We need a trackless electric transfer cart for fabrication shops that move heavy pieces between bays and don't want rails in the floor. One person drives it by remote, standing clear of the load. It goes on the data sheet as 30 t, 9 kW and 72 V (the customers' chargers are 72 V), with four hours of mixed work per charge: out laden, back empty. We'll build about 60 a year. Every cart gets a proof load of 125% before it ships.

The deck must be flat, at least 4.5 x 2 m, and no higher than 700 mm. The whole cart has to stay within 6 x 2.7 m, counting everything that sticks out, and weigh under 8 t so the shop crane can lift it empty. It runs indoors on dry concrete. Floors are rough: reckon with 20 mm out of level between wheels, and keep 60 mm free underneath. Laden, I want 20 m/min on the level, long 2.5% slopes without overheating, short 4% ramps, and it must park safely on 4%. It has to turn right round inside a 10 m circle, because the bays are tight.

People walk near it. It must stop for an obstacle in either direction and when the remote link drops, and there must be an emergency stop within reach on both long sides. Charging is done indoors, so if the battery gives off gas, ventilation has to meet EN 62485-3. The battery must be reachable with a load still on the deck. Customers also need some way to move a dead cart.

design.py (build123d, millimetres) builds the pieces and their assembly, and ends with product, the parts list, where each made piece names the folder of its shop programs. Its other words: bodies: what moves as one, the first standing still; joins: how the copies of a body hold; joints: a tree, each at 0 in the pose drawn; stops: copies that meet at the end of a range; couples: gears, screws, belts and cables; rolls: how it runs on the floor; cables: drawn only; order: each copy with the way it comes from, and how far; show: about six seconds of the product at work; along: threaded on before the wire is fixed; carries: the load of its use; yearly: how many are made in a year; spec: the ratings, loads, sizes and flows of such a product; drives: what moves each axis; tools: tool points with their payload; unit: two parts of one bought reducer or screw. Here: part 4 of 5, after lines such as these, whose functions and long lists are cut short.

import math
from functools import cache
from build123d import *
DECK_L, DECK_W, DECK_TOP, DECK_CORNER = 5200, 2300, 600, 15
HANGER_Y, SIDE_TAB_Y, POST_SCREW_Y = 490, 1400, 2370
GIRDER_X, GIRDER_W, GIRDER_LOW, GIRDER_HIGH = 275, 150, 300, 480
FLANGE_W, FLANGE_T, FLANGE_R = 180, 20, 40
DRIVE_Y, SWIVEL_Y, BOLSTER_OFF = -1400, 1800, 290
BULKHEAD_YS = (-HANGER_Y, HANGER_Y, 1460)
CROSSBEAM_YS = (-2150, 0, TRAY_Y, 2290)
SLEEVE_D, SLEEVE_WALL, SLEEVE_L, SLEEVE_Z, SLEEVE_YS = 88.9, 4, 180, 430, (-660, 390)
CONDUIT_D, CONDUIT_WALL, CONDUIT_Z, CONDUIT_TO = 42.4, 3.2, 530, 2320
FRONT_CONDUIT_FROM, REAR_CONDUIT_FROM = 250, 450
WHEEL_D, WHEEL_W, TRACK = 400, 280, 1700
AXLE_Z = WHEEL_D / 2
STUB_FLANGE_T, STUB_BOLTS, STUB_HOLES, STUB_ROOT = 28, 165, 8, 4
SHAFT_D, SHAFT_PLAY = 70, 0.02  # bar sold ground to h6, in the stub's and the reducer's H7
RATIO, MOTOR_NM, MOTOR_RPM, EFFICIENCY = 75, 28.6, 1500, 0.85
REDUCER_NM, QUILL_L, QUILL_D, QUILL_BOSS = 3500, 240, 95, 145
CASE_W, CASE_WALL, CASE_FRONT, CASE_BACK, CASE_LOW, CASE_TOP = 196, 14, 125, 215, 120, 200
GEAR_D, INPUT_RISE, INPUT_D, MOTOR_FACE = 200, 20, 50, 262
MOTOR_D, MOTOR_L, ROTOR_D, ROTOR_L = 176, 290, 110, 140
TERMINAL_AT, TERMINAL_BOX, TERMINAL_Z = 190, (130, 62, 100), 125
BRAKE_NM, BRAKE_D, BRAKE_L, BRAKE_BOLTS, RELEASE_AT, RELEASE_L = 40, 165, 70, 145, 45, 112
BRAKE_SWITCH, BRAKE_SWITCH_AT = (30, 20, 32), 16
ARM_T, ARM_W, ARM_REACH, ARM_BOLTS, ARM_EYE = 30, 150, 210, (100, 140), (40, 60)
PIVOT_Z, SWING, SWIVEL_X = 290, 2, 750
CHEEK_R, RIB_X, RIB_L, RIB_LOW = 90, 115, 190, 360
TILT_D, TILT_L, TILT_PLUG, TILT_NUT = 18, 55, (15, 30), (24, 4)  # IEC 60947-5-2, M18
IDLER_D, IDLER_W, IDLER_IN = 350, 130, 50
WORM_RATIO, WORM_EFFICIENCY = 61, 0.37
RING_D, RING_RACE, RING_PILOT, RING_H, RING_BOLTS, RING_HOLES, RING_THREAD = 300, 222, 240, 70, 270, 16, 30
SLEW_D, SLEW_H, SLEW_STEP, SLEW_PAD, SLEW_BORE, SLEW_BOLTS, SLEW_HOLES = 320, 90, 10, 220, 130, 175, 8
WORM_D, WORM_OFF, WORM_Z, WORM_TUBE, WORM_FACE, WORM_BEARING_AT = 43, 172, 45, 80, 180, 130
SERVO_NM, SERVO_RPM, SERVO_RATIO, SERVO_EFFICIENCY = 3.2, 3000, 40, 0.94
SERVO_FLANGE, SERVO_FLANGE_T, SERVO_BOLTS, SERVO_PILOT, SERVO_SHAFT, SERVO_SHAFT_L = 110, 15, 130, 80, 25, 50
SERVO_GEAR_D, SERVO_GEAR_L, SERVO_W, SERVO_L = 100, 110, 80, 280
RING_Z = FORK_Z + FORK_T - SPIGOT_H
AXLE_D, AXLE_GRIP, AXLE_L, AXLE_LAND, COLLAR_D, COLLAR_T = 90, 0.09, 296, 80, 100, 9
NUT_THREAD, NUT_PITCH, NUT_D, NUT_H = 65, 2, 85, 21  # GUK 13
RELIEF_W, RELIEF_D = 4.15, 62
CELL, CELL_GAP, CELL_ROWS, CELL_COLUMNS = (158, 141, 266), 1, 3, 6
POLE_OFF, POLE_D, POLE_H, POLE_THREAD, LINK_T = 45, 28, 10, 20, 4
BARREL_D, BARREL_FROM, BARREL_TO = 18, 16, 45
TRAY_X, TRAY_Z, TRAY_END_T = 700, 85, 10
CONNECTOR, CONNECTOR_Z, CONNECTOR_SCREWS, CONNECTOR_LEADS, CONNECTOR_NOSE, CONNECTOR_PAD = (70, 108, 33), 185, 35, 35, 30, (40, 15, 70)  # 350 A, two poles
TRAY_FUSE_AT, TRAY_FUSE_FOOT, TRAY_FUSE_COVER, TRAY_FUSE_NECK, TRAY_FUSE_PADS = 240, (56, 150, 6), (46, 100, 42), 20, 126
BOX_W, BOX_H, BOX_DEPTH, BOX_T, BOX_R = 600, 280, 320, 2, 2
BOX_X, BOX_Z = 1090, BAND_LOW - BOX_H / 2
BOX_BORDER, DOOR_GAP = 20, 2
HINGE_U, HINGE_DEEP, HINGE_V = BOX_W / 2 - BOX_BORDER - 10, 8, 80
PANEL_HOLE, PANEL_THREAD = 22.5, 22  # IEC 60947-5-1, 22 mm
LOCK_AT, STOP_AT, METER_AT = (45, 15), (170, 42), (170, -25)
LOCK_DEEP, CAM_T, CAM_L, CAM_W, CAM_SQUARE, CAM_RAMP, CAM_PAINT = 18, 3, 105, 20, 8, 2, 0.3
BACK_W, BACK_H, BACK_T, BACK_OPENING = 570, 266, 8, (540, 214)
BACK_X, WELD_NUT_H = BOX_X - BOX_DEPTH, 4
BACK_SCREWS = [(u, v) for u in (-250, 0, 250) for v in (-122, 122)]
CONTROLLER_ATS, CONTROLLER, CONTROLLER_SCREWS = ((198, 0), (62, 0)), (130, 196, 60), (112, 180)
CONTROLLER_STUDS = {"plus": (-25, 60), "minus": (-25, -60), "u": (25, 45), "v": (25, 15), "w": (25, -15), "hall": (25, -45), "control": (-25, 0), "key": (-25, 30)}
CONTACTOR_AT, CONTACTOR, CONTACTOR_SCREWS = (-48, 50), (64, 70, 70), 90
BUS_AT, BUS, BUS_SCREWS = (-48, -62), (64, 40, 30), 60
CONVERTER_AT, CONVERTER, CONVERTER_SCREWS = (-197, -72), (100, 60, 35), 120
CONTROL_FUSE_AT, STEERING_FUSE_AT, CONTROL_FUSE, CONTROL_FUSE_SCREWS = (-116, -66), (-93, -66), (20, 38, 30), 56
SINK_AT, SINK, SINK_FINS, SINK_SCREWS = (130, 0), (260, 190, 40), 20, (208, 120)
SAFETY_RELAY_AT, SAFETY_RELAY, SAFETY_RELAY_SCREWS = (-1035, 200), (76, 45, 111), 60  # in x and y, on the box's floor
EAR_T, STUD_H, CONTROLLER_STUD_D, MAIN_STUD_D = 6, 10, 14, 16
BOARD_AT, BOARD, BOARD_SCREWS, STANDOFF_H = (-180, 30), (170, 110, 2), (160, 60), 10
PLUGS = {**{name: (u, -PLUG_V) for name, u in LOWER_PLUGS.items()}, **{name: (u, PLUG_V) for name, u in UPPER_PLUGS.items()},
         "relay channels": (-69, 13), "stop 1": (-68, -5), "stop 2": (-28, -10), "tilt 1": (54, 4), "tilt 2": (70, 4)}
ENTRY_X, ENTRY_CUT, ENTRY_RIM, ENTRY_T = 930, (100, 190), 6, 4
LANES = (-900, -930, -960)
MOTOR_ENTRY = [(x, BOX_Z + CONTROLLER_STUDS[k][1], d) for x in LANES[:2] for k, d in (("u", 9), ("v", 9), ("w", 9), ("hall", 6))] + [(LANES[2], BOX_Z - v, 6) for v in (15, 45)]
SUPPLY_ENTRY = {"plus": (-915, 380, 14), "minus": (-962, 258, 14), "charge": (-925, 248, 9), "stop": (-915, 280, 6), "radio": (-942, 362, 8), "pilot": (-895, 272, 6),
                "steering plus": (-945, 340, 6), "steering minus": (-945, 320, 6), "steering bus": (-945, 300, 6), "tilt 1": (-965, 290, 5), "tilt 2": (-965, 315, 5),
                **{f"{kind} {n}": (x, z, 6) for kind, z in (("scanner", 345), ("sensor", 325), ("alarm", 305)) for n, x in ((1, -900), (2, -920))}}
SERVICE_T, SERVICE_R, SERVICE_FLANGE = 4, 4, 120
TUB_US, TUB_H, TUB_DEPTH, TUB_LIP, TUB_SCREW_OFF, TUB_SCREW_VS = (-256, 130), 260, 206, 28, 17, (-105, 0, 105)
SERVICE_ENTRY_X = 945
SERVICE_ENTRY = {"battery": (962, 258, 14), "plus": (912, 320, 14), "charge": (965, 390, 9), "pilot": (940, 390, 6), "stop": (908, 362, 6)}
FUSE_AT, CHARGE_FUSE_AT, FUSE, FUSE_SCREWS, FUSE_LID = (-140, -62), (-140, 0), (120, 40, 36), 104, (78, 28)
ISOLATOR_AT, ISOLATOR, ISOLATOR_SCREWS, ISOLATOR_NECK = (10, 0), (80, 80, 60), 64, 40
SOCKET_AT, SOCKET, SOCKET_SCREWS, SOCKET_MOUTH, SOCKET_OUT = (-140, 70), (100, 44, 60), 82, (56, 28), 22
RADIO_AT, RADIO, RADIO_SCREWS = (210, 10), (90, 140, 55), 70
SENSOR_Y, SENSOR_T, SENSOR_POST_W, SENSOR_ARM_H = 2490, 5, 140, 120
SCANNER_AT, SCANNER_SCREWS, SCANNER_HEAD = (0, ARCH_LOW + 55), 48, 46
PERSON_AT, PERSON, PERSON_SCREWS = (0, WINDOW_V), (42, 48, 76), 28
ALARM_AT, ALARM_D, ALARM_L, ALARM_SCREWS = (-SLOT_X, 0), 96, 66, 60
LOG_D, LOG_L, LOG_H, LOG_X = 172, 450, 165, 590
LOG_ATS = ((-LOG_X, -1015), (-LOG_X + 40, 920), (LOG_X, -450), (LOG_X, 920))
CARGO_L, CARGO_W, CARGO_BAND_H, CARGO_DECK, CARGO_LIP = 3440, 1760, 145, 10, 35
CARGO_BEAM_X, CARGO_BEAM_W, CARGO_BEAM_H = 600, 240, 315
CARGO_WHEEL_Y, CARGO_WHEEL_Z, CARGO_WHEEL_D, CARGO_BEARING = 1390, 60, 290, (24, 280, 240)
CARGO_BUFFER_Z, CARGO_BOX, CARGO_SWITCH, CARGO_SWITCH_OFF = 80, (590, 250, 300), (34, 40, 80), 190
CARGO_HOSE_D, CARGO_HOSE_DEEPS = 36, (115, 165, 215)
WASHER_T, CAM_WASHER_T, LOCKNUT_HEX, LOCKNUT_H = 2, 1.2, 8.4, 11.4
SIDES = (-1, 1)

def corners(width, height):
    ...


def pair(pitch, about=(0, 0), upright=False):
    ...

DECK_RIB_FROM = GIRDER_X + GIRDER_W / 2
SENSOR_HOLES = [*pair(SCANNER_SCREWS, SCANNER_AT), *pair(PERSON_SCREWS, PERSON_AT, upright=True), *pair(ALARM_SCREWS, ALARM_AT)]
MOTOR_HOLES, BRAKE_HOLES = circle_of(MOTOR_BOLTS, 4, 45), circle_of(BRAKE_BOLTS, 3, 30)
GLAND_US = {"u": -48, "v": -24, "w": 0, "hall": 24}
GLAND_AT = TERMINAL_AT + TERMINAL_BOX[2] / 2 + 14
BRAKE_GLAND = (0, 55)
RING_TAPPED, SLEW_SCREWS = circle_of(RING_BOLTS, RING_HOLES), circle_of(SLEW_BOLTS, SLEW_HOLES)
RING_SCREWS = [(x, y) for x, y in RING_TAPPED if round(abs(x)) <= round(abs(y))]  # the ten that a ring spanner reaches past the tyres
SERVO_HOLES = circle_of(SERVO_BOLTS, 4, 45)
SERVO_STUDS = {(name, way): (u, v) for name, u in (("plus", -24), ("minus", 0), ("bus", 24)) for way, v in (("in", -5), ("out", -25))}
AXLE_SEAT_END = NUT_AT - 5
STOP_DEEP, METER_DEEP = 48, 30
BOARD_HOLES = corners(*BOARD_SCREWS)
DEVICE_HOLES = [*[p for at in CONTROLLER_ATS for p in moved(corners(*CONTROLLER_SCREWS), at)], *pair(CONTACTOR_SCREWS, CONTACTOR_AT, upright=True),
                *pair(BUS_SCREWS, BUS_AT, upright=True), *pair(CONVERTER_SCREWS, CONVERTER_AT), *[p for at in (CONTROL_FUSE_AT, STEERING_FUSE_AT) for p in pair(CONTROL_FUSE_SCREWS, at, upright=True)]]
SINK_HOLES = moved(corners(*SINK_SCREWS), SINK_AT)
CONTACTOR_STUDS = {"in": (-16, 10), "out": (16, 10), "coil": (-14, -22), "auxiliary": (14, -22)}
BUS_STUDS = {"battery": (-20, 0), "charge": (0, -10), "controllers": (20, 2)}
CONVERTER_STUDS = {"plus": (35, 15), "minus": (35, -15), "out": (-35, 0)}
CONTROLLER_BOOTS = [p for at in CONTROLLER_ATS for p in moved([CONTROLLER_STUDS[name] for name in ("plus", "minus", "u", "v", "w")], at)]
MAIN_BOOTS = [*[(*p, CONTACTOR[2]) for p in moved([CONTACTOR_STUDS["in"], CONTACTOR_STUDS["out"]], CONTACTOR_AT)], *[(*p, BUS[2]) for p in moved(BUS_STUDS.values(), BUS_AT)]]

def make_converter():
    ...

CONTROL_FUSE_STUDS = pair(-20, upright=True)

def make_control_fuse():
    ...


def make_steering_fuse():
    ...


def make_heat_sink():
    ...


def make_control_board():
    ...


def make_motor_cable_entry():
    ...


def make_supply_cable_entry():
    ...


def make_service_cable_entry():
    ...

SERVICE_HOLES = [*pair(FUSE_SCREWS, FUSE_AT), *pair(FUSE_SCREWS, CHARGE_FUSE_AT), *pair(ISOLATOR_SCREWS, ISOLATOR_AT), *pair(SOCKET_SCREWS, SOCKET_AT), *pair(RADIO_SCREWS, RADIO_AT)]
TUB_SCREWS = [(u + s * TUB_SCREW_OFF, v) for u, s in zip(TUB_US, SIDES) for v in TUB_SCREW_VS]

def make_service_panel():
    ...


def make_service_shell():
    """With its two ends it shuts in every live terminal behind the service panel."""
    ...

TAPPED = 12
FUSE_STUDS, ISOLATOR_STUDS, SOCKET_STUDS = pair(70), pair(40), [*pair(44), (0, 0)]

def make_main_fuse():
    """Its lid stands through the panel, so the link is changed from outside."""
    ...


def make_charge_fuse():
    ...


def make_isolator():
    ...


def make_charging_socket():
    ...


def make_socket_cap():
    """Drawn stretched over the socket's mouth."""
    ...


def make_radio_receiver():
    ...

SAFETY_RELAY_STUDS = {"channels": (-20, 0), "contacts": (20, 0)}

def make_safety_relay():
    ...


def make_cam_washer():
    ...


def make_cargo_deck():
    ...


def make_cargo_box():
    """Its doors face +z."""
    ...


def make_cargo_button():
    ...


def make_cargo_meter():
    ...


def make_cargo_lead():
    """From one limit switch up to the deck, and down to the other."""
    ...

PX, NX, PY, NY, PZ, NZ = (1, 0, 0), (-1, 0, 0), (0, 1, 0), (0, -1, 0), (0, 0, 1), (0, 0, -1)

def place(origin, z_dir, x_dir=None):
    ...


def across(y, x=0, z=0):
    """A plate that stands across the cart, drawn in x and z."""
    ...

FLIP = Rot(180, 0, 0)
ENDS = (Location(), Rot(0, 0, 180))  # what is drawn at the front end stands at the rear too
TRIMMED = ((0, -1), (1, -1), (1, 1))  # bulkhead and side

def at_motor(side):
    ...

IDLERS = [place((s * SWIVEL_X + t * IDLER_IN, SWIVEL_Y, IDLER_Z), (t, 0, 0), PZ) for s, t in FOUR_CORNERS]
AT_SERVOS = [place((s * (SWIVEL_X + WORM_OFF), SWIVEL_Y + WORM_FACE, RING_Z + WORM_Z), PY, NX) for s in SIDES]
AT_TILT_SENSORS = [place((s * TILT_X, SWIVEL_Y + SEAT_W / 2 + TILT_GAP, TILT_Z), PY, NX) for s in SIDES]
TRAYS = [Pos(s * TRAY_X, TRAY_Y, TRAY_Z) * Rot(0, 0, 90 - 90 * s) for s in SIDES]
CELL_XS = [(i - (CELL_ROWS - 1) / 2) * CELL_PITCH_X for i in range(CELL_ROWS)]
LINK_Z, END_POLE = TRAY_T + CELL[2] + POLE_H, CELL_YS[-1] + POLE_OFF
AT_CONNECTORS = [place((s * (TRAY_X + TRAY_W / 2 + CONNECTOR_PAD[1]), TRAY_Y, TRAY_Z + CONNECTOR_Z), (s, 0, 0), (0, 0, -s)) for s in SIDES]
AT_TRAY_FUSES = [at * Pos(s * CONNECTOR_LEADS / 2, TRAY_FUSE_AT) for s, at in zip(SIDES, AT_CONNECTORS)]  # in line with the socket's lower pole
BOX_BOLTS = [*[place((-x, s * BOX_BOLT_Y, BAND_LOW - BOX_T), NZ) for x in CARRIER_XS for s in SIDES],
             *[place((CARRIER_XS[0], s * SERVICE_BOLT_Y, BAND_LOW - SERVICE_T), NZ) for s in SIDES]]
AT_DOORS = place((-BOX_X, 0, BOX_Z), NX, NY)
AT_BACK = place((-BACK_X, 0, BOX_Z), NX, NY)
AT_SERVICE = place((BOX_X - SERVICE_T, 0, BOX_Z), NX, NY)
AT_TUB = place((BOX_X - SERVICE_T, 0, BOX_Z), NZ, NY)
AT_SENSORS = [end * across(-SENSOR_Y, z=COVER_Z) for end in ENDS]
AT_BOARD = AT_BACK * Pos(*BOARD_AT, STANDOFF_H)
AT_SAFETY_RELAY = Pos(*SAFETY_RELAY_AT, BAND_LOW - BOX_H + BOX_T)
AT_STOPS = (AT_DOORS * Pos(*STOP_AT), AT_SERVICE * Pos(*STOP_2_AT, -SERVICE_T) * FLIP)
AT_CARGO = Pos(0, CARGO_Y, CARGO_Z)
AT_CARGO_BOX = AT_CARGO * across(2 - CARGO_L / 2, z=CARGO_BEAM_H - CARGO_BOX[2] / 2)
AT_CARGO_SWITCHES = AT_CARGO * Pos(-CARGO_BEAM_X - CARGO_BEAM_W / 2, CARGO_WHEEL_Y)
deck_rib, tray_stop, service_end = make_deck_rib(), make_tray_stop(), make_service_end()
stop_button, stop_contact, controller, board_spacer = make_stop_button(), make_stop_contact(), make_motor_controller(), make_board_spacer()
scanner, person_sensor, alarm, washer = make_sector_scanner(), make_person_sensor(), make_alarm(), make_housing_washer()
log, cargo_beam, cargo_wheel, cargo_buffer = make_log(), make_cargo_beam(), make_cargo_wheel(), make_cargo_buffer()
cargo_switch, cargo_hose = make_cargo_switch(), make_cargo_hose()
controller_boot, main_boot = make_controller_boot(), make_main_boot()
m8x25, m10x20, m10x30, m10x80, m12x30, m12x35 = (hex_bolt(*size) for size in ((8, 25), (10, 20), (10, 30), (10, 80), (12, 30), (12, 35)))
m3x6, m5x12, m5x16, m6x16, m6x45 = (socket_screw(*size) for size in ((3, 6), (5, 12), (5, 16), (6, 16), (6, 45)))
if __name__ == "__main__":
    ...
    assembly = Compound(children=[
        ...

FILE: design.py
        *[AT_BACK * Pos(*p, CONTROLLER[2]) * controller_boot for p in CONTROLLER_BOOTS],  # Controller boot
        *[AT_BACK * Pos(*p) * main_boot for p in MAIN_BOOTS],  # Main boot
        AT_SAFETY_RELAY * make_safety_relay(),  # Safety relay-1
        *[AT_SAFETY_RELAY * Pos(*p, -BOX_T) * FLIP * m5x12 for p in pair(SAFETY_RELAY_SCREWS)],  # Floor screw
        AT_BACK * Pos(*CONVERTER_AT) * make_converter(),  # Converter-1
        AT_BACK * Pos(*CONTROL_FUSE_AT) * make_control_fuse(),  # Control fuse-1
        AT_BACK * Pos(*STEERING_FUSE_AT) * make_steering_fuse(),  # Steering fuse-1
        AT_BACK * Pos(*SINK_AT, -BACK_T) * FLIP * make_heat_sink(),  # Heat sink-1
        *[AT_BACK * Pos(*p, -BACK_T - EAR_T) * FLIP * m5x12 for p in SINK_HOLES],  # Sink screw
        *[AT_BACK * Pos(*p, EAR_T) * m5x12 for p in DEVICE_HOLES],  # Device screw
        *[AT_BOARD * Pos(*p, -STANDOFF_H) * board_spacer for p in BOARD_HOLES],  # Board spacer
        AT_BOARD * make_control_board(),  # Control board-1
        *[AT_BOARD * Pos(*p, BOARD[2]) * m3x6 for p in BOARD_HOLES],  # Board screw
        across((BOX_T - BOX_W) / 2, -ENTRY_X, BOX_Z) * make_motor_cable_entry(),  # Motor cable grommet-1
        place((-ENTRY_X, (BOX_W - BOX_T) / 2, BOX_Z), PY, NX) * make_supply_cable_entry(),  # Supply cable grommet-1
        *[at * Pos(0, 0, WASHER_T) * m10x20 for at in BOX_BOLTS],  # Box bolt
        across(0, BOX_X, BOX_Z) * make_service_panel(),  # Service panel-1
        AT_SERVICE * Pos(*FUSE_AT) * make_main_fuse(),  # Main fuse-1
        AT_SERVICE * Pos(*CHARGE_FUSE_AT) * make_charge_fuse(),  # Charge fuse-1
        AT_SERVICE * Pos(*ISOLATOR_AT) * make_isolator(),  # Isolator-1
        AT_SERVICE * Pos(*SOCKET_AT) * make_charging_socket(),  # Charging socket-1
        AT_SERVICE * Pos(*SOCKET_AT, -SOCKET_OUT) * make_socket_cap(),  # Socket cap-1
        AT_TUB * make_service_shell(),  # Service shell-1
        *[AT_TUB * Pos(0, 0, s * (TUB_H + BOX_T) / 2) * service_end for s in SIDES],  # Service end
        place((SERVICE_ENTRY_X, -TUB_US[0] - BOX_T / 2, BOX_Z), PY, NX) * make_service_cable_entry(),  # Service cable grommet-1
        *[AT_SERVICE * Pos(*p, -SERVICE_T) * FLIP * m5x12 for p in TUB_SCREWS],  # Shell screw
        AT_SERVICE * Pos(*RADIO_AT) * make_radio_receiver(),  # Radio receiver-1
        *[AT_SERVICE * Pos(*p, -SERVICE_T) * FLIP * m5x12 for p in SERVICE_HOLES],  # Device screw
        *[at * Pos(*SCANNER_AT, SENSOR_T) * scanner for at in AT_SENSORS],  # Sector scanner
        *[at * Pos(*PERSON_AT, SENSOR_T) * person_sensor for at in AT_SENSORS],  # Person sensor
        *[at * Pos(*ALARM_AT, SENSOR_T) * alarm for at in AT_SENSORS],  # Alarm
        *[at * Pos(*p) * FLIP * m5x12 for at in AT_SENSORS for p in SENSOR_HOLES],  # Device screw
        AT_DOORS * Pos(*LOCK_AT, -LOCK_DEEP - CAM_T) * FLIP * make_cam_washer(),  # Cam washer-1
        AT_DOORS * Pos(*LOCK_AT, -LOCK_DEEP - CAM_T - CAM_WASHER_T) * FLIP * m5x12,  # Cam screw-1

        *[Pos(x, y, DECK_TOP + LOG_H / 2) * log for x, y in LOG_ATS],  # Log
        *[AT_CARGO * turn * Pos(CARGO_BEAM_X, 0) * cargo_beam for turn in reversed(ENDS)],  # Cargo beam
        AT_CARGO * make_cargo_deck(),  # Cargo deck-1
        *[AT_CARGO * place((s * CARGO_BEAM_X, t * CARGO_WHEEL_Y, CARGO_WHEEL_Z), (s, 0, 0)) * cargo_wheel for s in SIDES for t in SIDES],  # Cargo wheel
        *[AT_CARGO * place((s * CARGO_BEAM_X, t * CARGO_L / 2, CARGO_BUFFER_Z), (0, t, 0)) * cargo_buffer for s in SIDES for t in SIDES],  # Cargo buffer
        AT_CARGO_BOX * make_cargo_box(),  # Cargo box-1
        AT_CARGO_BOX * Pos(*STOP_AT) * make_cargo_button(),  # Cargo button-1
        AT_CARGO_BOX * Pos(*METER_AT) * make_cargo_meter(),  # Cargo meter-1
        *[AT_CARGO_BOX * Location((-(CARGO_BOX[0] + CARGO_HOSE_D) / 2, -CARGO_BOX[2] / 2, -deep), (-90, 0, 0)) * cargo_hose for deep in CARGO_HOSE_DEEPS],  # Cargo hose
        *[AT_CARGO_SWITCHES * Pos(0, s * CARGO_SWITCH_OFF) * cargo_switch for s in SIDES],  # Cargo switch
        AT_CARGO_SWITCHES * Pos(7 - CARGO_SWITCH[0], 0) * make_cargo_lead(),  # Cargo lead-1
    ])


# ---------------------------------------------------------------- wiring

BEND = 3.2  # bend radius in cable diameters
RED, BLACK, ORANGE, GREY = "red rubber", "black rubber", "orange rubber", "grey rubber"
# Where each lead lies in the sleeves through the main beams and in the conduits, from their middle
IN_MOTOR_SLEEVE = {"u": (-20, 12), "v": (-8, 20), "w": (6, 20), "hall": (18, 8), "brake": (20, -12)}
IN_SUPPLY_SLEEVE = {"plus": (0, 22), "charge": (20, 14), "stop": (26, -4), "radio": (-20, 16), "pilot": (13, -2), "scanner 1": (-26, -2), "sensor 1": (-13, -2),
                    "alarm 1": (0, -2), "scanner 2": (-18, -17), "sensor 2": (-5, -17), "alarm 2": (8, -17),
                    "series": (0, -30), "steering plus": (21, -17), "steering minus": (-9, 8), "steering bus": (7, 8), "tilt 1": (-30, 9), "tilt 2": (-13, 27)}
IN_CONDUIT = {"scanner": (8, -4.5), "sensor": (0, 9), "alarm": (-8, -4.5), "plus": (8, 4.5), "minus": (-8, 4.5), "bus": (0, -9), "tilt 1": (-12.5, 0), "tilt 2": (12.5, 0)}
CLEAR_OF_BEAM, WINDOW_LANE, DOOR_LANE = 520, 962, -1005


def lead(d, finish, *way, on_door=0, on_rocker=()):
    """A cable in straight runs and round bends; its first on_door corners swing with the right door, and the corners on_rocker with the rocker."""
    bodies = {**dict.fromkeys(range(on_door), "right door"), **{k % len(way): "rocker" for k in on_rocker}}
    points = [Vector(p) for p in way]
    runs = [(b - a).normalized() for a, b in zip(points, points[1:])]
    through = [(0, points[0], runs[0])]
    for k, (corner, u, v) in enumerate(zip(points[1:], runs, runs[1:]), 1):
        back = BEND * d * math.tan(math.radians(u.get_angle(v)) / 2)
        through += [(k, corner - u * back, u), (k, corner + v * back, v)] if back > 2 else [(k, corner, u)]
    through.append((len(runs), points[-1], runs[-1]))
    return {"d": d, "finish": finish, "through": [[bodies.get(k, "frame"), [round(c, 1) for c in p], [round(c, 3) for c in u]] for k, p, u in through]}


def spot(frame, *local):
    return tuple((frame * Pos(*local)).position)


def stud(frame, at, size, offset):
    return spot(frame, at[0] + offset[0], at[1] + offset[1], size[2] + STUD_H)


def plug(name):
    return spot(AT_BOARD, *PLUGS[name], BOARD[2])


def out_to(point, x):
    """From a terminal straight out to a lane."""
    return [point, (x, point[1], point[2])]


def hop(start, end, x):
    return [*out_to(start, x), *out_to(end, x)[::-1]]


def controller_stud(k, name):
    return stud(AT_BACK, CONTROLLER_ATS[k], CONTROLLER, CONTROLLER_STUDS[name])


def motor_run(k, name, x, z):
    """From the box's near wall, through the bulkhead's window, to the left (0) or right (1) motor."""
    local = (*BRAKE_GLAND, MOTOR_L + BRAKE_L + 12) if name == "brake" else (GLAND_US[name], TERMINAL_Z, GLAND_AT)
    gx, gy, gz = spot(at_motor(SIDES[k]), *local)
    if k == 0:
        return [(x, BULKHEAD_YS[0] - 50, z), (gx, gy + 90, gz), (gx, gy, gz)]
    y, high = SLEEVE_YS[0] + IN_MOTOR_SLEEVE[name][0], SLEEVE_Z + IN_MOTOR_SLEEVE[name][1]
    return [(x, y, z), (-CLEAR_OF_BEAM, y, high), (gx, y, high), (gx, gy + 90, gz), (gx, gy, gz)]


def supply_run(name, to):
    """From the box's far wall through the main beams, as far as x = to."""
    (x, z, _), (dy, dz) = SUPPLY_ENTRY[name], IN_SUPPLY_SLEEVE[name]
    y = SLEEVE_YS[1] + dy
    return [(x, y, z), (-CLEAR_OF_BEAM, y, SLEEVE_Z + dz), (to, y, SLEEVE_Z + dz)]


def to_entry(start, entry):
    x, z, _ = SUPPLY_ENTRY[entry]
    return [*out_to(start, -840), (x, 215, z)]


def from_board(name, entry):
    return to_entry(plug(name), entry)


def to_service(name, terminal):
    """On to the service panel; the radio's cable passes behind its shell."""
    run, lane = supply_run(name, CLEAR_OF_BEAM), SERVICE_ENTRY[name][0] if name in SERVICE_ENTRY else 845
    y = run[-1][1]
    return [*run, (740, y, terminal[2]), (lane, y, terminal[2]), *out_to(terminal, lane)[::-1]]


def into_conduit(name, kind, way):
    """Through the left beam, and up into the front (-1) or rear (1) conduit."""
    dx, dz = IN_CONDUIT[kind]
    return [*supply_run(name, -120), (dx, (FRONT_CONDUIT_FROM + REAR_CONDUIT_FROM) / 2 + way * 30, CONDUIT_Z + dz)]


def to_end(kind, k, at):
    """Along the front (0) or rear (1) conduit to a device on the sensor bracket."""
    name, way = f"{kind} {k + 1}", SIDES[k]
    x, y, z = spot(AT_SENSORS[k], *at, SENSOR_T)
    run = into_conduit(name, kind, way)
    dx, _, high = run[-1]
    drop = [(dx, way * (CONDUIT_TO + 60), high), *([(dx, y - way * 90, z)] if at[0] else [])]
    return lead(6, GREY, *from_board(name, name), *run, *drop, (x, y - way * 90, z), (x, y, z))


def steering_leads(k, kind, finish, start):
    """Along the rear conduit to the left steering motor, and from that under both main beams to the right one; the free spans take the rocker's swing."""
    left, onward, right = (spot(AT_SERVOS[n], *SERVO_STUDS[kind, way], SERVO_L + STUD_H) for n, way in ((0, "in"), (0, "out"), (1, "in")))
    run, y = into_conduit(f"steering {kind}", kind, 1), CONDUIT_TO + 28 + 8 * k
    dx, _, high = run[-1]
    behind = lambda terminal, y: (terminal[0], y, terminal[2])
    tied = [(s * DECK_RIB_FROM, y - 30, GIRDER_HIGH - FLANGE_T - 14) for s in SIDES]
    return [lead(6, finish, *to_entry(start, f"steering {kind}"), *run, (dx, y, high), (dx, y, left[2]), behind(left, y), left, on_rocker=(-2, -1)),
            lead(6, finish, onward, behind(onward, y - 30), *tied, behind(right, y - 30), right, on_rocker=(0, 1, -2, -1))]


def tilt_lead(k):
    """Along the rear conduit, back under the last crossbeam, and out under a main beam to the left (0) or right (1) tilt sensor."""
    name, lane, turn, over = f"tilt {k + 1}", SIDES[k] * RIB_X, CONDUIT_TO + 22, CROSSBEAM_YS[-1] - 110
    x, y, z = spot(AT_TILT_SENSORS[k], 0, 0, TILT_L + TILT_PLUG[1])
    run, under_crossbeam, under_beam = into_conduit(name, name, 1), GIRDER_HIGH - 12, GIRDER_HIGH - FLANGE_T - 10
    dx, _, high = run[-1]
    return lead(5, GREY, *from_board(name, name), *run, (dx, turn, high), (lane, turn, high), (lane, turn, under_crossbeam),
                (lane, over, under_beam), (x, over, under_beam), (x, y + 50, z), (x, y, z))


def brake_switch_lead(side):
    """From the switch to the gland, where it joins the brake's cable."""
    u, behind = BRAKE_D / 2 + BRAKE_SWITCH[0] / 3, BRAKE_L + 30
    way = ((u, 0, BRAKE_SWITCH_AT + BRAKE_SWITCH[2]), (u, 0, behind), (*BRAKE_GLAND, behind), (*BRAKE_GLAND, BRAKE_L + 12))
    return lead(3, GREY, *[spot(at_motor(side) * Pos(0, 0, MOTOR_L), *p) for p in way])


def from_door(d, finish, at, deep, end, lane, v):
    """It goes to the hinge first, where the door's swing only bends it."""
    start = spot(AT_DOORS, *at, -deep)
    y, z = 20 - HINGE_U, BOX_Z + v
    return lead(d, finish, *out_to(start, DOOR_LANE - 10), (DOOR_LANE - 10, y, start[2]), (lane, y, z), (lane, end[1], z), *out_to(end, -885)[::-1], on_door=2)


LEFT_MINUS, LEFT_PLUS, RIGHT_MINUS, RIGHT_PLUS = (spot(at, u, CONNECTOR_NOSE - 1.5 * CONNECTOR[1], CONNECTOR[2] / 2) for at in AT_CONNECTORS for u, _ in pair(CONNECTOR_LEADS))
CONTROL_IN, CONTROL_OUT = (stud(AT_BACK, CONTROL_FUSE_AT, CONTROL_FUSE, p) for p in CONTROL_FUSE_STUDS)
STEERING_IN, STEERING_OUT = (stud(AT_BACK, STEERING_FUSE_AT, CONTROL_FUSE, p) for p in CONTROL_FUSE_STUDS)
FUSE_IN, FUSE_OUT, CHARGE_FUSE_IN, CHARGE_FUSE_OUT = (stud(AT_SERVICE, at, FUSE, p) for at in (FUSE_AT, CHARGE_FUSE_AT) for p in FUSE_STUDS)
ISOLATOR_IN, ISOLATOR_OUT = (stud(AT_SERVICE, ISOLATOR_AT, ISOLATOR, p) for p in ISOLATOR_STUDS)
CHARGE_MINUS, CHARGE_PLUS, CHARGE_PILOT = (stud(AT_SERVICE, SOCKET_AT, SOCKET, p) for p in SOCKET_STUDS)
CONTACTOR_IN, CONTACTOR_OUT, CONTACTOR_COIL, CONTACTOR_AUXILIARY = (stud(AT_BACK, CONTACTOR_AT, CONTACTOR, p) for p in CONTACTOR_STUDS.values())
BUS_BATTERY, BUS_CHARGE, BUS_LOADS = (stud(AT_BACK, BUS_AT, BUS, p) for p in BUS_STUDS.values())
CONVERTER_PLUS, CONVERTER_MINUS, CONVERTER_OUT = (stud(AT_BACK, CONVERTER_AT, CONVERTER, p) for p in CONVERTER_STUDS.values())
RELAY_CHANNELS, RELAY_CONTACTS = (stud(AT_SAFETY_RELAY, (0, 0), SAFETY_RELAY, p) for p in SAFETY_RELAY_STUDS.values())


def relay_lead(start, end, y, z):
    """Up from the safety relay, and back to the board between the cables that leave the box."""
    return lead(7, GREY, start, (*start[:2], z), (LANES[2], y, z), (LANES[0], y, z), *out_to(end, -830)[::-1])


def tray_leads(k, s):
    """From the minus (-1) or plus (1) end of a tray's cells to the back of its socket. The one from the front takes the upper pole; the one from the rear passes the tray's fuse."""
    pole, over = s * CELL_XS[-1], LINK_Z + 22
    x, y, z = spot(AT_CONNECTORS[k], s * CONNECTOR_LEADS / 2, CONNECTOR[1] / 2, CONNECTOR[2] / 2)
    rise = [(pole + 2 * BARREL_TO, s * END_POLE, over)] if s < 0 else []
    way = [spot(TRAYS[k], *p) for p in ((pole + BARREL_TO, s * END_POLE, LINK_Z + BARREL_D / 2 + 1), *rise, (abs(x) - TRAY_X, s * END_POLE, over))]
    finish = RED if s > 0 else BLACK
    if s != SIDES[k]:
        return [lead(14, finish, *way, (x, y + 60, TRAY_Z + over), (x, y + 60, z), (x, y, z))]
    fused, unfused = (spot(AT_TRAY_FUSES[k], *p, CONNECTOR[2] / 2) for p in pair(TRAY_FUSE_FOOT[1], upright=True))
    return [lead(14, finish, *way, (x, way[-1][1], z), unfused), lead(14, finish, fused, (x, y, z))]


def to_window(pole, z):
    """From a battery plug forward to the bulkhead's window."""
    return [pole, (pole[0], pole[1] - 140, pole[2]), (math.copysign(WINDOW_LANE, pole[0]), HANGER_Y + 70, z)]


def series_half(pole):
    """Half of the lead between the trays: it leaves the battery bay, and crosses in the supply sleeves."""
    s, z, (dy, dz) = math.copysign(1, pole[0]), 295, IN_SUPPLY_SLEEVE["series"]
    return [*to_window(pole, z), (s * WINDOW_LANE, HANGER_Y - 50, z), (s * 740, HANGER_Y - 50, z), (s * CLEAR_OF_BEAM, SLEEVE_YS[1] + dy, SLEEVE_Z + dz)]


def wiring():
    traction = [
        *[cable for k in (0, 1) for s in SIDES for cable in tray_leads(k, s)],
        lead(14, RED, *to_window(RIGHT_PLUS, FUSE_IN[2]), *out_to(FUSE_IN, WINDOW_LANE)[::-1]),
        lead(14, RED, *hop(FUSE_OUT, ISOLATOR_IN, 955)),
        lead(14, RED, *out_to(CONTACTOR_IN, SUPPLY_ENTRY["plus"][0]), *to_service("plus", ISOLATOR_OUT)),
        lead(14, BLACK, *series_half(RIGHT_MINUS), *series_half(LEFT_PLUS)[::-1]),
        lead(14, BLACK, *to_window(LEFT_MINUS, BUS_BATTERY[2]), *out_to(BUS_BATTERY, -WINDOW_LANE)[::-1]),
        *[lead(10, RED, *hop(CONTACTOR_OUT, controller_stud(k, "plus"), x)) for k, x in enumerate((-950, -900))],
        *[lead(10, BLACK, *hop(BUS_LOADS, controller_stud(k, "minus"), x)) for k, x in enumerate((-945, -895))],
        lead(9, RED, *hop(CHARGE_PLUS, CHARGE_FUSE_IN, 984)),
        lead(9, RED, *hop(CHARGE_FUSE_OUT, ISOLATOR_OUT, 933)),
        lead(9, BLACK, *out_to(BUS_CHARGE, SUPPLY_ENTRY["charge"][0]), *to_service("charge", CHARGE_MINUS)),
    ]
    steering = [lead(6, RED, *hop(CONTACTOR_OUT, STEERING_IN, -875)), *steering_leads(0, "plus", RED, STEERING_OUT),
                *steering_leads(1, "minus", BLACK, BUS_LOADS), *steering_leads(2, "bus", GREY, plug("steering"))]
    motors = [lead(6 if name == "hall" else 9, GREY if name == "hall" else ORANGE, *out_to(start := controller_stud(k, name), LANES[k]), *motor_run(k, name, LANES[k], start[2]))
              for k in (0, 1) for name in GLAND_US]
    brakes = [lead(6, BLACK, *out_to(plug(f"brake {k + 1}"), x), (x, 60, z), *motor_run(k, "brake", x, z)) for k, (x, z, _) in enumerate(MOTOR_ENTRY[-2:])]
    control = [
        lead(4, RED, *hop(CONTACTOR_IN, CONTROL_IN, -882)),
        lead(4, RED, *hop(CONTROL_OUT, CONVERTER_PLUS, -835)),
        *[lead(3, RED, *hop(CONTROL_OUT, controller_stud(k, "key"), x)) for k, x in enumerate((-932, -920))],
        lead(4, BLACK, *hop(BUS_BATTERY, CONVERTER_MINUS, -850)),
        lead(6, GREY, *hop(CONVERTER_OUT, plug("supply"), -860)),
        relay_lead(RELAY_CHANNELS, plug("relay channels"), 200, 404),
        relay_lead(RELAY_CONTACTS, plug("relay contacts"), 185, 332),
        lead(5, GREY, *hop(plug("contactor"), CONTACTOR_COIL, -890)),
        lead(4, GREY, *hop(plug("feedback"), CONTACTOR_AUXILIARY, -868)),
        *[lead(6, GREY, *hop(plug(f"controller {k + 1}"), controller_stud(k, "control"), x)) for k, x in enumerate((-980, -970))],
        from_door(5, GREY, STOP_AT, BOX_T + STOP_DEEP, plug("stop 1"), -990, 100),
        *[from_door(3, finish, at, METER_DEEP, end, -990, v) for finish, at, end, v in zip((BLACK, RED), pair(10, METER_AT, upright=True), (CONVERTER_MINUS, CONVERTER_PLUS), (-115, -105))],
        lead(6, GREY, *from_board("stop 2", "stop"), *to_service("stop", spot(AT_STOPS[1], 0, 0, -SERVICE_T - STOP_DEEP))),
        lead(8, GREY, *from_board("radio", "radio"), *to_service("radio", stud(AT_SERVICE, RADIO_AT, RADIO, (0, 0)))),
        lead(6, GREY, *from_board("charger", "pilot"), *to_service("pilot", CHARGE_PILOT)),
        *[to_end(kind, k, at) for k in (0, 1) for kind, at in (("scanner", SCANNER_AT), ("sensor", PERSON_AT), ("alarm", ALARM_AT))],
        *[tilt_lead(k) for k in (0, 1)],
        *[brake_switch_lead(s) for s in SIDES],
    ]
    return traction + steering + motors + brakes + control


# ---------------------------------------------------------------- product

BLUE, YELLOW, PALE, DARK = "#1e3472 paint", "#f6dc0c paint", "#dadcd6 paint", "#232426 paint"
S235, S355, SHEET = "mild steel S235", "structural steel S355", "steel DC01"


def made(material, finish, *names):
    return {name: {"folder": name.lower().replace(" ", "_"), "material": material, "finish": finish} for name in names}

def bought(what, finish, material, grams, **more):
    return {"bought": what, "finish": finish, "material": material, "grams": grams, **more}


def tapped(d, pitch, places, start, end, male=False):
    return [{"male": male, "d": d, "pitch": pitch, "from": [x, y, start], "to": [x, y, end]} for x, y in places]


def each(name, *numbers):
    return [f"{name}-{n}" for n in numbers]


def first(name, count):
    return each(name, *range(1, count + 1))


def share(name, k, count=1, after=0):
    """The k-th lot (from 0) of count copies."""
    return each(name, *range(after + k * count + 1, after + (k + 1) * count + 1))


def joined(how, some, others):
    return [[a, b, how] for a in some for b in others]


def paired(how, some, others):
    return [[a, b, how] for a, b in zip(some, others, strict=True)]


def put(copies, way=None, travel=0):
    return {"put": [copies] if isinstance(copies, str) else copies, **({"from": list(way), "travel": travel} if way else {})}


def from_below(copies, last):
    """It comes up from under the frame, and makes its last move along y."""
    return {**put(copies), "path": [[0, last, 0], [0, 0, -500]]}


def group(name, *steps):
    return {"group": name, "steps": list(steps)}


REDUCER = f"helical-bevel shaft-mount reducer {RATIO}:1, {REDUCER_NM} N m, hollow shaft {SHAFT_D}"
MOTOR = "brushless DC motor 72 V 4.5 kW 1500 rpm 28.6 N m with Hall sensor encoder, IEC B5"
BRAKE = f"spring-applied brake 24 V 30 W {BRAKE_NM} N m, with latching hand release and armature microswitch"
ROLLER, TAPER = "spherical roller bearing 24020 (100 x 150 x 50)", "tapered roller bearing 32014 (70 x 110 x 25)"
SLEWING = f"9 inch slewing drive, sealed: four-point bearing with self-locking worm gearbox {WORM_RATIO}:1, 6500 N m, inner ring drilled through"
SERVO = f"servo gearmotor 72 V 1 kW {SERVO_RPM} rpm {SERVO_NM} N m, planetary {SERVO_RATIO}:1, with absolute encoder and RS-485 driver"
DRIVE_TYRE, IDLER_TYRE = "polyurethane press-on tyre 400 x 280 - 250, 95 Shore A", "polyurethane press-on tyre 350 x 130 - 250, 95 Shore A"
HINGE, LOCK, RAIL_CART = "concealed weld-on cabinet hinge", "quarter-turn cabinet lock with detent and key cylinder", "rail transfer cart, carried as cargo"
BATTERY_CONNECTOR = "two-pole connector 350 A, keyed, with detent"
AMBER, MOTOR_PAINT = "#8f7f45 rubber", "#55708a paint"

PIECES = {
    **made(S235, BLUE, "Deck plate", "Front stringer", "Middle stringer", "Rear stringer", "Crossbeam", "Bolster", "Bulkhead", "Front web", "Rear web", "Front flange", "Rear flange",
           "Side band", "Vented band", "End band", "Deck rib", "Lug gusset", "Corner post", "Cover hanger", "End ledge", "Cover tab", "Box carrier", "Cable sleeve", "Front conduit", "Rear conduit",
           "Pad web", "Bearing pad", "Torque anchor", "Cheek rib", "Stop pad", "Tray stop", "Sensor bracket", "Rail foot", "Tilt bracket"),
    **made(S355, BLUE, "Lifting lug", "Rocker cheek", "Battery rail"),
    **made(S235, YELLOW, "Side cover", "End cover"),
    **made(S355, DARK, "Rocker plate", "Rocker diaphragm", "Rocker hub", "Ring seat", "Fork plate", "Fork leg", "Torque arm", "Drive wheel core", "Idler wheel core"),
    **made(S235, DARK, "Battery tray", "Tray end", "Tray cleat", "Tray handle", "Connector pad", "Seal cover", "Blind cover", "Hub cap"),
    **made(S235, "zinc steel", "Shaft end plate", "Keeper plate", "Rail shim"),
    **made("steel C45", "zinc steel", "Buffer sleeve"),
    **made("ductile iron", DARK, "Bearing housing"),
    **made("alloy steel 42CrMo4", "steel", "Drive shaft", "Rocker pin", "Idler axle"),
    **made("steel C45", "steel", "Shaft spacer", "Inner stub axle", "Outer stub axle"),
    **made("phosphor bronze", "bronze", "Rocker bush"),
    **made(SHEET, PALE, "Box shell", "Box top", "Box floor", "Box front", "Door stop", "Left door", "Right door", "Door lip", "Service panel", "Service shell", "Service end"),
    **made("aluminium 5052-H32", "aluminium", "Mounting plate"),
    **made("FR4", "green plastic", "Control board"),
    "Key": bought("parallel key DIN 6885 A 20 x 12 x 110", "steel", "steel C45", 200),
    "Drive tyre": bought(DRIVE_TYRE, AMBER, "TPU", 21000),
    "Drive tyre band": bought(DRIVE_TYRE, DARK, "steel", 27400),
    "Idler tyre": bought(IDLER_TYRE, AMBER, "TPU", 5100),
    "Idler tyre band": bought(IDLER_TYRE, DARK, "steel", 12700),
    "Roller bearing inner ring": bought(ROLLER, "steel", "bearing steel 100Cr6", 2000),
    "Roller bearing outer ring": bought(ROLLER, "steel", "bearing steel 100Cr6", 1150),
    "Taper bearing cone": bought(TAPER, "steel", "bearing steel 100Cr6", 590),
    "Taper bearing cup": bought(TAPER, "steel", "bearing steel 100Cr6", 250),
    "Slewing drive housing": bought(SLEWING, MOTOR_PAINT, "ductile iron", 29000, threads=[
        {"male": False, "d": 8, "pitch": 1.25, "from": [WORM_OFF + x, s * WORM_FACE, WORM_Z + z], "to": [WORM_OFF + x, s * (WORM_FACE - SERVO_FLANGE_T), WORM_Z + z]}
        for s in SIDES for x, z in SERVO_HOLES]),
    "Slewing drive ring": bought(SLEWING, "blackened steel", "bearing steel 100Cr6", 16000, threads=tapped(16, 2, RING_TAPPED, 0, RING_THREAD)),
    "Slewing drive worm": bought(SLEWING, "steel", "steel", 4000),
    "Steering motor": bought(SERVO, "black paint", "aluminium", 8200),
    "Steering motor shaft": bought(SERVO, "steel", "steel", 1500),
    "Drive seal": bought("radial shaft seal DIN 3760 115 x 140 x 12", BLACK, "rubber NBR", 90),
    "Idler seal": bought("radial shaft seal DIN 3760 80 x 110 x 10", BLACK, "rubber NBR", 70),
    "Axle locknut": bought("nylon-insert shaft locknut GUK 13, M65 x 2", "zinc steel", "steel", 300, threads=tapped(NUT_THREAD, NUT_PITCH, [(0, 0)], 0, NUT_H)),
    "Axle circlip": bought("circlip DIN 471 90 x 3", "blackened steel", "spring steel", 48),
    "Tray roller": bought("weld-on combined bearing 4.053, 52.5 mm, 5 kN in its channel", "steel", "steel", 360),
    "Grease nipple": bought("grease nipple DIN 71412 A M8 x 1", "zinc steel", "steel", 5, threads=tapped(8, 1, [(0, 0)], 0, -5.5, male=True)),
    "Rubber buffer": bought("torque arm rubber buffer 100 x 33 x 35", BLACK, "rubber NR", 280),
    "Reducer case": bought(REDUCER, MOTOR_PAINT, "cast iron", 80000, threads=[
        *tapped(16, 2, corners(*ARM_BOLTS), CASE_TOP, CASE_TOP - 28),
        *[{"male": False, "d": 12, "pitch": 1.75, "from": [x, MOTOR_FACE, INPUT_RISE + z], "to": [x, MOTOR_FACE - 20, INPUT_RISE + z]} for x, z in MOTOR_HOLES]]),
    "Reducer output": bought(REDUCER, "steel", "steel", 18000),
    "Reducer input": bought(REDUCER, "steel", "steel", 2100),
    "Motor stator": bought(MOTOR, MOTOR_PAINT, "aluminium", 33000, threads=tapped(8, 1.25, BRAKE_HOLES, MOTOR_L, MOTOR_L - 16)),
    "Motor rotor": bought(MOTOR, "steel", "steel", 11500),
    "Brake magnet": bought(BRAKE, "zinc steel", "steel", 6000),
    "Brake disc": bought(BRAKE, "blackened steel", "steel", 700),
    "Battery cell": bought("sealed gel lead-acid traction cell, valve-regulated, 2 V 256 Ah", "#1f7a5c plastic", "PP", 17500, threads=tapped(10, 1.5, pair(2 * POLE_OFF, upright=True), CELL[2] + POLE_H, CELL[2] + POLE_H - POLE_THREAD)),
    "Cell link": bought("insulated copper cell link 50 mm2, 52 centres", "black plastic", "copper", 70),
    "Row link": bought("insulated copper cell link 50 mm2, 159 centres", "black plastic", "copper", 175),
    "Cable lug": bought("insulated cable lug 50 mm2, M10", "black plastic", "copper", 55),
    "Pole bolt": bought("battery pole screw M10 x 20 with insulated head", "black plastic", "steel", 23, threads=tapped(10, 1.5, [(0, 0)], 0, -20, male=True)),
    "Battery socket": bought(BATTERY_CONNECTOR, "#2f8f4e plastic", "PC V0", 300),
    "Battery plug": bought(BATTERY_CONNECTOR, "#2f8f4e plastic", "PC V0", 300),
    "Tray fuse": bought("fast fuse, class T, 160 V DC 250 A, breaks 20 kA, in a covered holder", "black plastic", "PBT-GF30 V0", 400),
    "Rail washer": bought("heavy washer DIN 7349 M12, 13 x 30 x 6", "zinc steel", "steel", 27),
    "Window trim": bought("self-adhesive edge protector for 20 mm plate, 490 long", BLACK, "rubber EPDM", 70),
    "Controller boot": bought("insulating boot for a 14 mm stud terminal", BLACK, "rubber EPDM", 3),
    "Main boot": bought("insulating boot for a 16 mm stud terminal", BLACK, "rubber EPDM", 3),
    "Weld nut": bought("weld nut DIN 929 M5", PALE, "steel", 2, threads=tapped(5, 0.8, [(0, 0)], 0, WELD_NUT_H)),
    "Sleeve bush": bought("ribbed end bush for 3 inch conduit", BLACK, "rubber EPDM", 18),
    "Conduit bush": bought("ribbed end bush for 1 1/4 inch conduit", BLACK, "rubber EPDM", 7),
    "Hinge pin": bought(HINGE, PALE, "steel", 75),
    "Hinge leaf": bought(HINGE, PALE, "steel", 50),
    "Lock body": bought(LOCK, "chrome", "zinc", 70, threads=tapped(PANEL_THREAD, 1, [(0, 0)], 0, 2 - LOCK_DEEP, male=True)),
    "Lock handle": bought(LOCK, "chrome", "zinc", 65, threads=tapped(5, 0.8, [(0, 0)], -LOCK_DEEP - CAM_T + 0.5, -LOCK_DEEP - CAM_T + 14)),
    "Lock cam": bought("offset cam for a cabinet lock, 105 long, with ramped nose", "zinc steel", "steel", 60),
    "Cam washer": bought("large washer ISO 7093 M5, 5.3 x 15 x 1.2", "zinc steel", "steel", 1.5),
    "Panel nut": bought("panel nut M22 x 1", "zinc steel", "steel", 10, threads=tapped(PANEL_THREAD, 1, [(0, 0)], 0, -5)),
    "Emergency stop button": bought("latching mushroom head 60 mm for a 22 mm emergency stop button", "#d8202a plastic", "PA6", 60, threads=tapped(PANEL_THREAD, 1, [(0, 0)], 0, -14, male=True)),
    "Stop contact": bought("stop switch contact block, two positive-opening contacts, normally closed, 24 V 10 A", "black plastic", "PA6", 55, threads=tapped(PANEL_THREAD, 1, [(0, 0)], 0, -16)),
    "Battery meter": bought("panel voltmeter 20 to 100 V", "#2a332e plastic", "PC", 30, threads=tapped(PANEL_THREAD, 1, [(0, 0)], 0, -METER_DEEP, male=True)),
    "Motor controller": bought("brushless motor controller 72 V, 100 A lasting, settable current limit, with key-switch precharge, interlock input, ready and speed outputs", "aluminium", "aluminium", 2400),
    "Main contactor": bought("DC contactor 80 V 250 A, coil 24 V 12 W, with normally closed auxiliary contact", "black plastic", "PBT-GF30 V0", 900),
    "Safety relay": bought("two-channel safety relay 24 V 2.5 W, ISO 13849 category 4, with cross-short detection, feedback loop and four force-guided outputs of 5 A DC-13",
                           "#e8c21a plastic", "PC V0", 300, threads=tapped(5, 0.8, pair(SAFETY_RELAY_SCREWS), 0, TAPPED)),
    "Minus bar": bought("insulated terminal bar 300 A", "black plastic", "PBT-GF30 V0", 250),
    "Converter": bought("DC-DC converter 72 V to 24 V 8 A", "aluminium", "aluminium", 450),
    "Control fuse": bought("fuse 125 V DC 6.3 A in a covered holder", "black plastic", "PBT-GF30 V0", 40),
    "Steering fuse": bought("fuse 125 V DC 40 A in a covered holder", "black plastic", "PBT-GF30 V0", 45),
    "Heat sink": bought("finned heat sink 260 x 190 x 40, 0.4 K/W", "aluminium", "aluminium", 1840),
    "Board spacer": bought("hexagon spacer M3 x 10, male and female", "brass", "brass", 2, threads=[*tapped(3, 0.5, [(0, 0)], 0, -6, male=True), *tapped(3, 0.5, [(0, 0)], STANDOFF_H, STANDOFF_H - 7)]),
    "Motor cable grommet": bought("cable entry grommet plate, 10 ways", BLACK, "rubber EPDM", 220),
    "Supply cable grommet": bought("cable entry grommet plate, 17 ways", BLACK, "rubber EPDM", 220),
    "Service cable grommet": bought("cable entry grommet plate, 5 ways", BLACK, "rubber EPDM", 220),
    **{name: bought(f"fuse 125 V DC {amps} A in a panel holder with screwed lid", "black plastic", "PBT-GF30 V0", 220, threads=tapped(5, 0.8, pair(FUSE_SCREWS), 0, TAPPED))
       for name, amps in (("Main fuse", 250), ("Charge fuse", 63))},
    "Socket cap": bought("dust cap for the charging connector", BLACK, "rubber EPDM", 14),
    "Isolator": bought("battery isolator switch 80 V 250 A", "#c0281e plastic", "PBT-GF30 V0", 450, threads=tapped(5, 0.8, pair(ISOLATOR_SCREWS), 0, TAPPED)),
    "Charging socket": bought("finger-safe charging connector 150 V 80 A with pilot contact", "#2f8f4e plastic", "PC V0", 260, threads=tapped(5, 0.8, pair(SOCKET_SCREWS), 0, TAPPED)),
    "Radio receiver": bought("industrial radio receiver 24 V 3 W, two stop relays, four direction relays and a 0 to 10 V speed output, with aerial", "#e08a1e plastic", "ABS", 550, threads=tapped(5, 0.8, pair(RADIO_SCREWS), 0, TAPPED)),
    "Sector scanner": bought("obstacle laser scanner 24 V 5 W, 180 degrees, 3 m, with warning output, two stop contacts and a field-select input", "black plastic", "PC", 450, threads=tapped(5, 0.8, pair(SCANNER_SCREWS), 0, TAPPED)),
    "Person sensor": bought("infrared person sensor 24 V 1 W", "#9a8b50 plastic", "ABS", 130, threads=tapped(5, 0.8, pair(PERSON_SCREWS, upright=True), 0, TAPPED)),
    "Tilt sensor": bought("inductive proximity sensor M18, 24 V, range 12 mm, PNP normally open, with M12 plug", "chrome", "brass", 70, threads=tapped(TILT_D, 1, [(0, 0)], 0, TILT_L, male=True)),
    "Tilt sensor nut": bought("thin nut M18 x 1", "chrome", "brass", 8, threads=tapped(TILT_D, 1, [(0, 0)], 0, TILT_NUT[1])),
    "Alarm": bought("sounder with flashing lamp 24 V 5 W", "#7a2a14 plastic", "PC", 260, threads=tapped(5, 0.8, pair(ALARM_SCREWS), 0, TAPPED)),
    # Every screw of the drive units, rocker, swivels and door lock goes in with thread lock. The M16 are 10.9 and take 280 N m, the buffer bolts 300; the out-stop bolts are only snug.
    **{name: {"bought": size} for name, size in {
        "Cover screw": "ISO7380 M8x12", "End plate bolt": "ISO4017 M12x35", "Keeper bolt": "ISO4017 M12x30", "Bearing cover bolt": "ISO4017 M8x25",
        "Housing bolt": "ISO4017 M24x70", "Housing washer": "ISO7089 M24", "Motor screw": "ISO4762 M12x30", "Brake screw": "ISO4762 M8x80",
        "Torque arm bolt": "ISO4017 M16x50", "Buffer bolt": "ISO4017 M20x130", "Ring screw": "ISO4017 M16x50", "Slewing drive bolt": "ISO4762 M16x90",
        "Stub screw": "ISO4762 M16x55", "Steering motor screw": "ISO4762 M8x30", "Hub cap screw": "ISO4762 M6x16", "Out-stop bolt": "ISO4017 M10x80", "Out-stop nut": "ISO7040 M10",
        "Washer": "ISO7089 M10", "Connector screw": "ISO4762 M6x45", "Sink screw": "ISO4762 M5x12", "Tray bolt": "ISO4017 M10x30",
        "Shell screw": "ISO4762 M5x12", "Box bolt": "ISO4017 M10x20", "Plate screw": "ISO4762 M5x16", "Rail bolt": "ISO4017 M12x50", "Holder screw": "ISO4762 M6x16", "Floor screw": "ISO4762 M5x12",
        "Cam screw": "ISO4762 M5x12", "Device screw": "ISO4762 M5x12", "Board screw": "ISO4762 M3x6"}.items()},
    # The load is neither bought nor a part of the cart; it lies loose on the deck
    "Log": bought("round pine timber 170 x 450", "#9a7048 paint", "pine", 5200, prop=True),
    "Cargo deck": bought(RAIL_CART, BLUE, "steel", 780000, prop=True),
    "Cargo beam": bought(RAIL_CART, YELLOW, "steel", 305000, prop=True),
    "Cargo wheel": bought(RAIL_CART, "blackened steel", "steel", 51000, prop=True),
    "Cargo buffer": bought(RAIL_CART, "#e8261e plastic", "TPU", 500, prop=True),
    "Cargo box": bought(RAIL_CART, PALE, "steel", 20000, prop=True),
    "Cargo button": bought(RAIL_CART, "#d8202a plastic", "PA6", 60, prop=True),
    "Cargo meter": bought(RAIL_CART, "#2a332e plastic", "PC", 30, prop=True),
    "Cargo switch": bought(RAIL_CART, "#b8a868 paint", "zinc", 300, prop=True),
    "Cargo lead": bought(RAIL_CART, BLACK, "rubber CR", 50, prop=True),
    "Cargo hose": bought(RAIL_CART, BLACK, "rubber CR", 350, prop=True),
}
PIECES["Idler axle"]["threads"] = [t for s in SIDES for t in tapped(NUT_THREAD, NUT_PITCH, [(0, 0)], s * AXLE_L / 2, s * (AXLE_SEAT_END + RELIEF_W), male=True)]

HANDS = ("left", "right")
IDLER_NAMES = ("left outer idler", "left inner idler", "right inner idler", "right outer idler")
BODIES, JOINTS = {"frame": ["Deck plate-1"]}, []


def hinge(name, on, at, axis, copies, **more):
    BODIES[name] = copies
    JOINTS.append({"name": name, "type": "hinge", "on": on, "moves": name, "at": list(at), "axis": list(axis), **more})


hinge("rocker", "frame", (0, SWIVEL_Y, PIVOT_Z), PY, [*first("Rocker plate", 2), *first("Rocker diaphragm", 4), "Rocker hub-1", *first("Rocker bush", 2), *first("Ring seat", 2),
                                                     "Grease nipple-5", *first("Slewing drive housing", 2), *first("Slewing drive bolt", 2 * SLEW_HOLES),
                                                     *first("Steering motor", 2), *first("Steering motor screw", 8)],
      range=[-SWING, SWING], holds_by="load")  # it follows an uneven floor
for k, (s, hand) in enumerate(zip(SIDES, HANDS)):
    hinge(f"{hand} wheel", "frame", (s * TRACK / 2, DRIVE_Y, AXLE_Z), PX, [c for name, count in (
        ("Drive shaft", 1), ("Key", 2), ("Inner stub axle", 1), ("Outer stub axle", 1), ("Stub screw", 2 * STUB_HOLES), ("Drive wheel core", 1), ("Drive tyre band", 1), ("Drive tyre", 1),
        ("Shaft spacer", 1), ("Roller bearing inner ring", 2), ("Shaft end plate", 3), ("End plate bolt", 9), ("Reducer output", 1)) for c in share(name, k, count)])
    hinge(f"{hand} rotor", "frame", spot(at_motor(s), 0, 0, 0), PY, [c for name in ("Motor rotor", "Reducer input", "Brake disc") for c in share(name, k)])
    hinge(f"{hand} swivel", "rocker", (s * SWIVEL_X, SWIVEL_Y, RING_Z), PZ, [c for name, count in (
        ("Slewing drive ring", 1), ("Ring screw", len(RING_SCREWS)), ("Fork plate", 1), ("Fork leg", 1), ("Idler axle", 1), ("Axle circlip", 1), ("Taper bearing cone", 4), ("Axle locknut", 2))
        for c in share(name, k, count)])
    hinge(f"{hand} worm", "rocker", spot(AT_SERVOS[k], 0, 0, 0), PY, share("Slewing drive worm", k) + share("Steering motor shaft", k))
for k, (name, at) in enumerate(zip(IDLER_NAMES, IDLERS)):
    hinge(name, f"{HANDS[k // 2]} swivel", spot(at, 0, 0, IDLER_W / 2), PX, [
        *[c for piece, count in (("Idler wheel core", 1), ("Idler tyre band", 1), ("Idler tyre", 1), ("Taper bearing cup", 2), ("Idler seal", 1), ("Hub cap", 1), ("Hub cap screw", 3))
          for c in share(piece, k, count)], *share("Grease nipple", k, after=5)])
DOOR_SWING = 2 * math.degrees(math.atan((BOX_W / 2 - BOX_BORDER - HINGE_U) / HINGE_DEEP))  # until its face meets the frame
hinge("right door", "frame", (HINGE_DEEP - BOX_X, -HINGE_U, BOX_Z), PZ, ["Right door-1", *each("Hinge leaf", 3, 4), "Lock body-1", *first("Panel nut", 2), "Battery meter-1",
      "Emergency stop button-1", "Stop contact-1"], range=[0, DOOR_SWING], after={"lock": -90}, holds_by="hand")
hinge("lock", "right door", spot(AT_DOORS, *LOCK_AT, 0), NX, ["Lock handle-1", "Lock cam-1", "Cam washer-1", "Cam screw-1"], range=[-90, 0], holds_by=["Lock handle-1", "Lock body-1"])
hinge("left door", "frame", (HINGE_DEEP - BOX_X, HINGE_U, BOX_Z), NZ, ["Left door-1", "Door lip-1", *first("Hinge leaf", 2)],
      range=[0, DOOR_SWING], after={"lock": -90, "right door": 90}, holds_by="hand")

FRONT_DECK, REAR_DECK = first("Deck plate", 2), each("Deck plate", 3, 4)
BANDS, TUB_NUTS = ["Side band-1", "Vented band-1"], share("Weld nut", 0, len(TUB_SCREWS), len(BACK_SCREWS))
FRONT_CROSS = ["Crossbeam-1", *first("Bolster", 2), "Bulkhead-1"]
REAR_CROSS = [*each("Crossbeam", 2, 3, 4), *each("Bulkhead", 2, 3)]
# MAG fillet welds. Webs and flanges are spliced flat on the bench, right through their double V; the deck's square butts are submerged-arc welded from both sides.
# TIG on the control box and the service shell, whose nuts are projection-welded.
# Wherever two plates of the frame meet they are welded, though not every pair is listed
JOINS = [
    *paired("weld", each("Deck plate", 1, 1, 2, 3), each("Deck plate", 2, 3, 4, 4)),
    *joined("weld", FRONT_DECK, [*FRONT_CROSS, "Crossbeam-2", "End band-1"]), *joined("weld", REAR_DECK, [*REAR_CROSS, "End band-2", *first("Rocker cheek", 2)]),
    *joined("weld", first("Front web", 4), [*FRONT_CROSS, "End band-1"]), *joined("weld", first("Rear web", 4), [*REAR_CROSS, "End band-2"]),
    *paired("weld", first("Front web", 4), first("Rear web", 4)), *paired("weld", first("Front flange", 2), first("Rear flange", 2)),
    *joined("weld", BANDS, [*FRONT_CROSS, *REAR_CROSS, *first("End band", 2)]),
    *joined("weld", first("Front stringer", 4), ["Crossbeam-1", "Bolster-1", "End band-1"]),
    *joined("weld", first("Middle stringer", 4), ["Bolster-2", *first("Bulkhead", 3), *each("Crossbeam", 2, 3)]),
    *joined("weld", first("Rear stringer", 4), ["Crossbeam-4", "End band-2"]),
    *joined("weld", first("Rocker cheek", 2), each("Rear web", 2, 3)),
    *paired("weld", first("Cheek rib", 4), each("Rocker cheek", 1, 1, 2, 2)), *paired("weld", first("Cheek rib", 4), 2 * REAR_DECK),
    *joined("weld", ["Front conduit-1"], FRONT_CROSS), *joined("weld", ["Rear conduit-1"], REAR_CROSS[1:]),
    *joined("weld", first("Box carrier", 3), first("Bulkhead", 2)),
    *joined("weld", first("Pad web", 4), first("Bolster", 2)), *paired("weld", first("Pad web", 4), first("Bearing pad", 4)),
    *joined("weld", first("Torque anchor", 2), ["Bolster-1"]), *paired("weld", first("Tilt bracket", 2), each("Deck rib", 2, 4)),
    *paired("weld", first("Tray stop", 4), 2 * first("Battery rail", 2)), *paired("weld", first("Deck rib", 4), each("Rear web", 1, 1, 4, 4)),
    *paired("weld", first("Corner post", 4), 2 * BANDS), *paired("weld", first("Corner post", 4), each("End ledge", 1, 1, 2, 2)),
    *[j for name, to in (("End ledge", "End band"), ("Cover tab", "End ledge"), ("Sensor bracket", "End band"), ("Stop pad", "Rear flange"), ("Fork plate", "Fork leg"),
                         ("Tray cleat", "Battery tray"), ("Tray handle", "Battery tray"), ("Connector pad", "Battery tray")) for j in paired("weld", first(name, 2), first(to, 2))],
    *joined("weld", first("Rocker plate", 2), ["Rocker hub-1", *first("Rocker diaphragm", 4), *first("Ring seat", 2)]),
    *joined("weld", ["Box shell-1", "Box front-1"], ["Box top-1", "Box floor-1"]), *joined("weld", ["Box front-1"], ["Box shell-1", *first("Door stop", 2), *first("Hinge pin", 4)]),
    *joined("weld", ["Left door-1"], ["Door lip-1", *first("Hinge leaf", 2)]), *joined("weld", ["Right door-1"], each("Hinge leaf", 3, 4)),
    *joined("weld", ["Box shell-1"], first("Weld nut", len(BACK_SCREWS))),
    *joined("weld", ["Service shell-1"], [*first("Service end", 2), *TUB_NUTS]),
    ["Service shell-1", "Service cable grommet-1", "snap"], ["Socket cap-1", "Charging socket-1", "press"],
    *[j for k, end in enumerate(first("Tray end", 4)) for j in joined("weld", [end], share("Tray roller", k, 2))],
    *paired("snap", first("Axle circlip", 2), first("Idler axle", 2)),
    *[j for k, pipe in enumerate(first("Cable sleeve", 4)) for j in joined("press", [pipe], share("Sleeve bush", k, 2))],
    *paired("press", 2 * ["Front conduit-1", "Rear conduit-1"], first("Conduit bush", 4)),
    *joined("snap", ["Box shell-1"], ["Motor cable grommet-1", "Supply cable grommet-1"]),
    *paired("glue", first("Window trim", len(TRIMMED)), [f"Bulkhead-{k + 1}" for k, _ in TRIMMED]),
    *paired("press", first("Main boot", len(MAIN_BOOTS)), 2 * ["Main contactor-1"] + 3 * ["Minus bar-1"]),
    *joined("press", ["Rocker hub-1"], first("Rocker bush", 2)),
    *paired("press", first("Drive seal", 6), first("Seal cover", 6)),
    *paired("press", first("Drive tyre band", 2), first("Drive wheel core", 2)), *paired("press", first("Idler axle", 2), first("Fork leg", 2)),
    *paired("press", first("Brake disc", 2), first("Motor rotor", 2)),  # its hub is keyed on and held by a circlip, and the disc slides on the hub's teeth
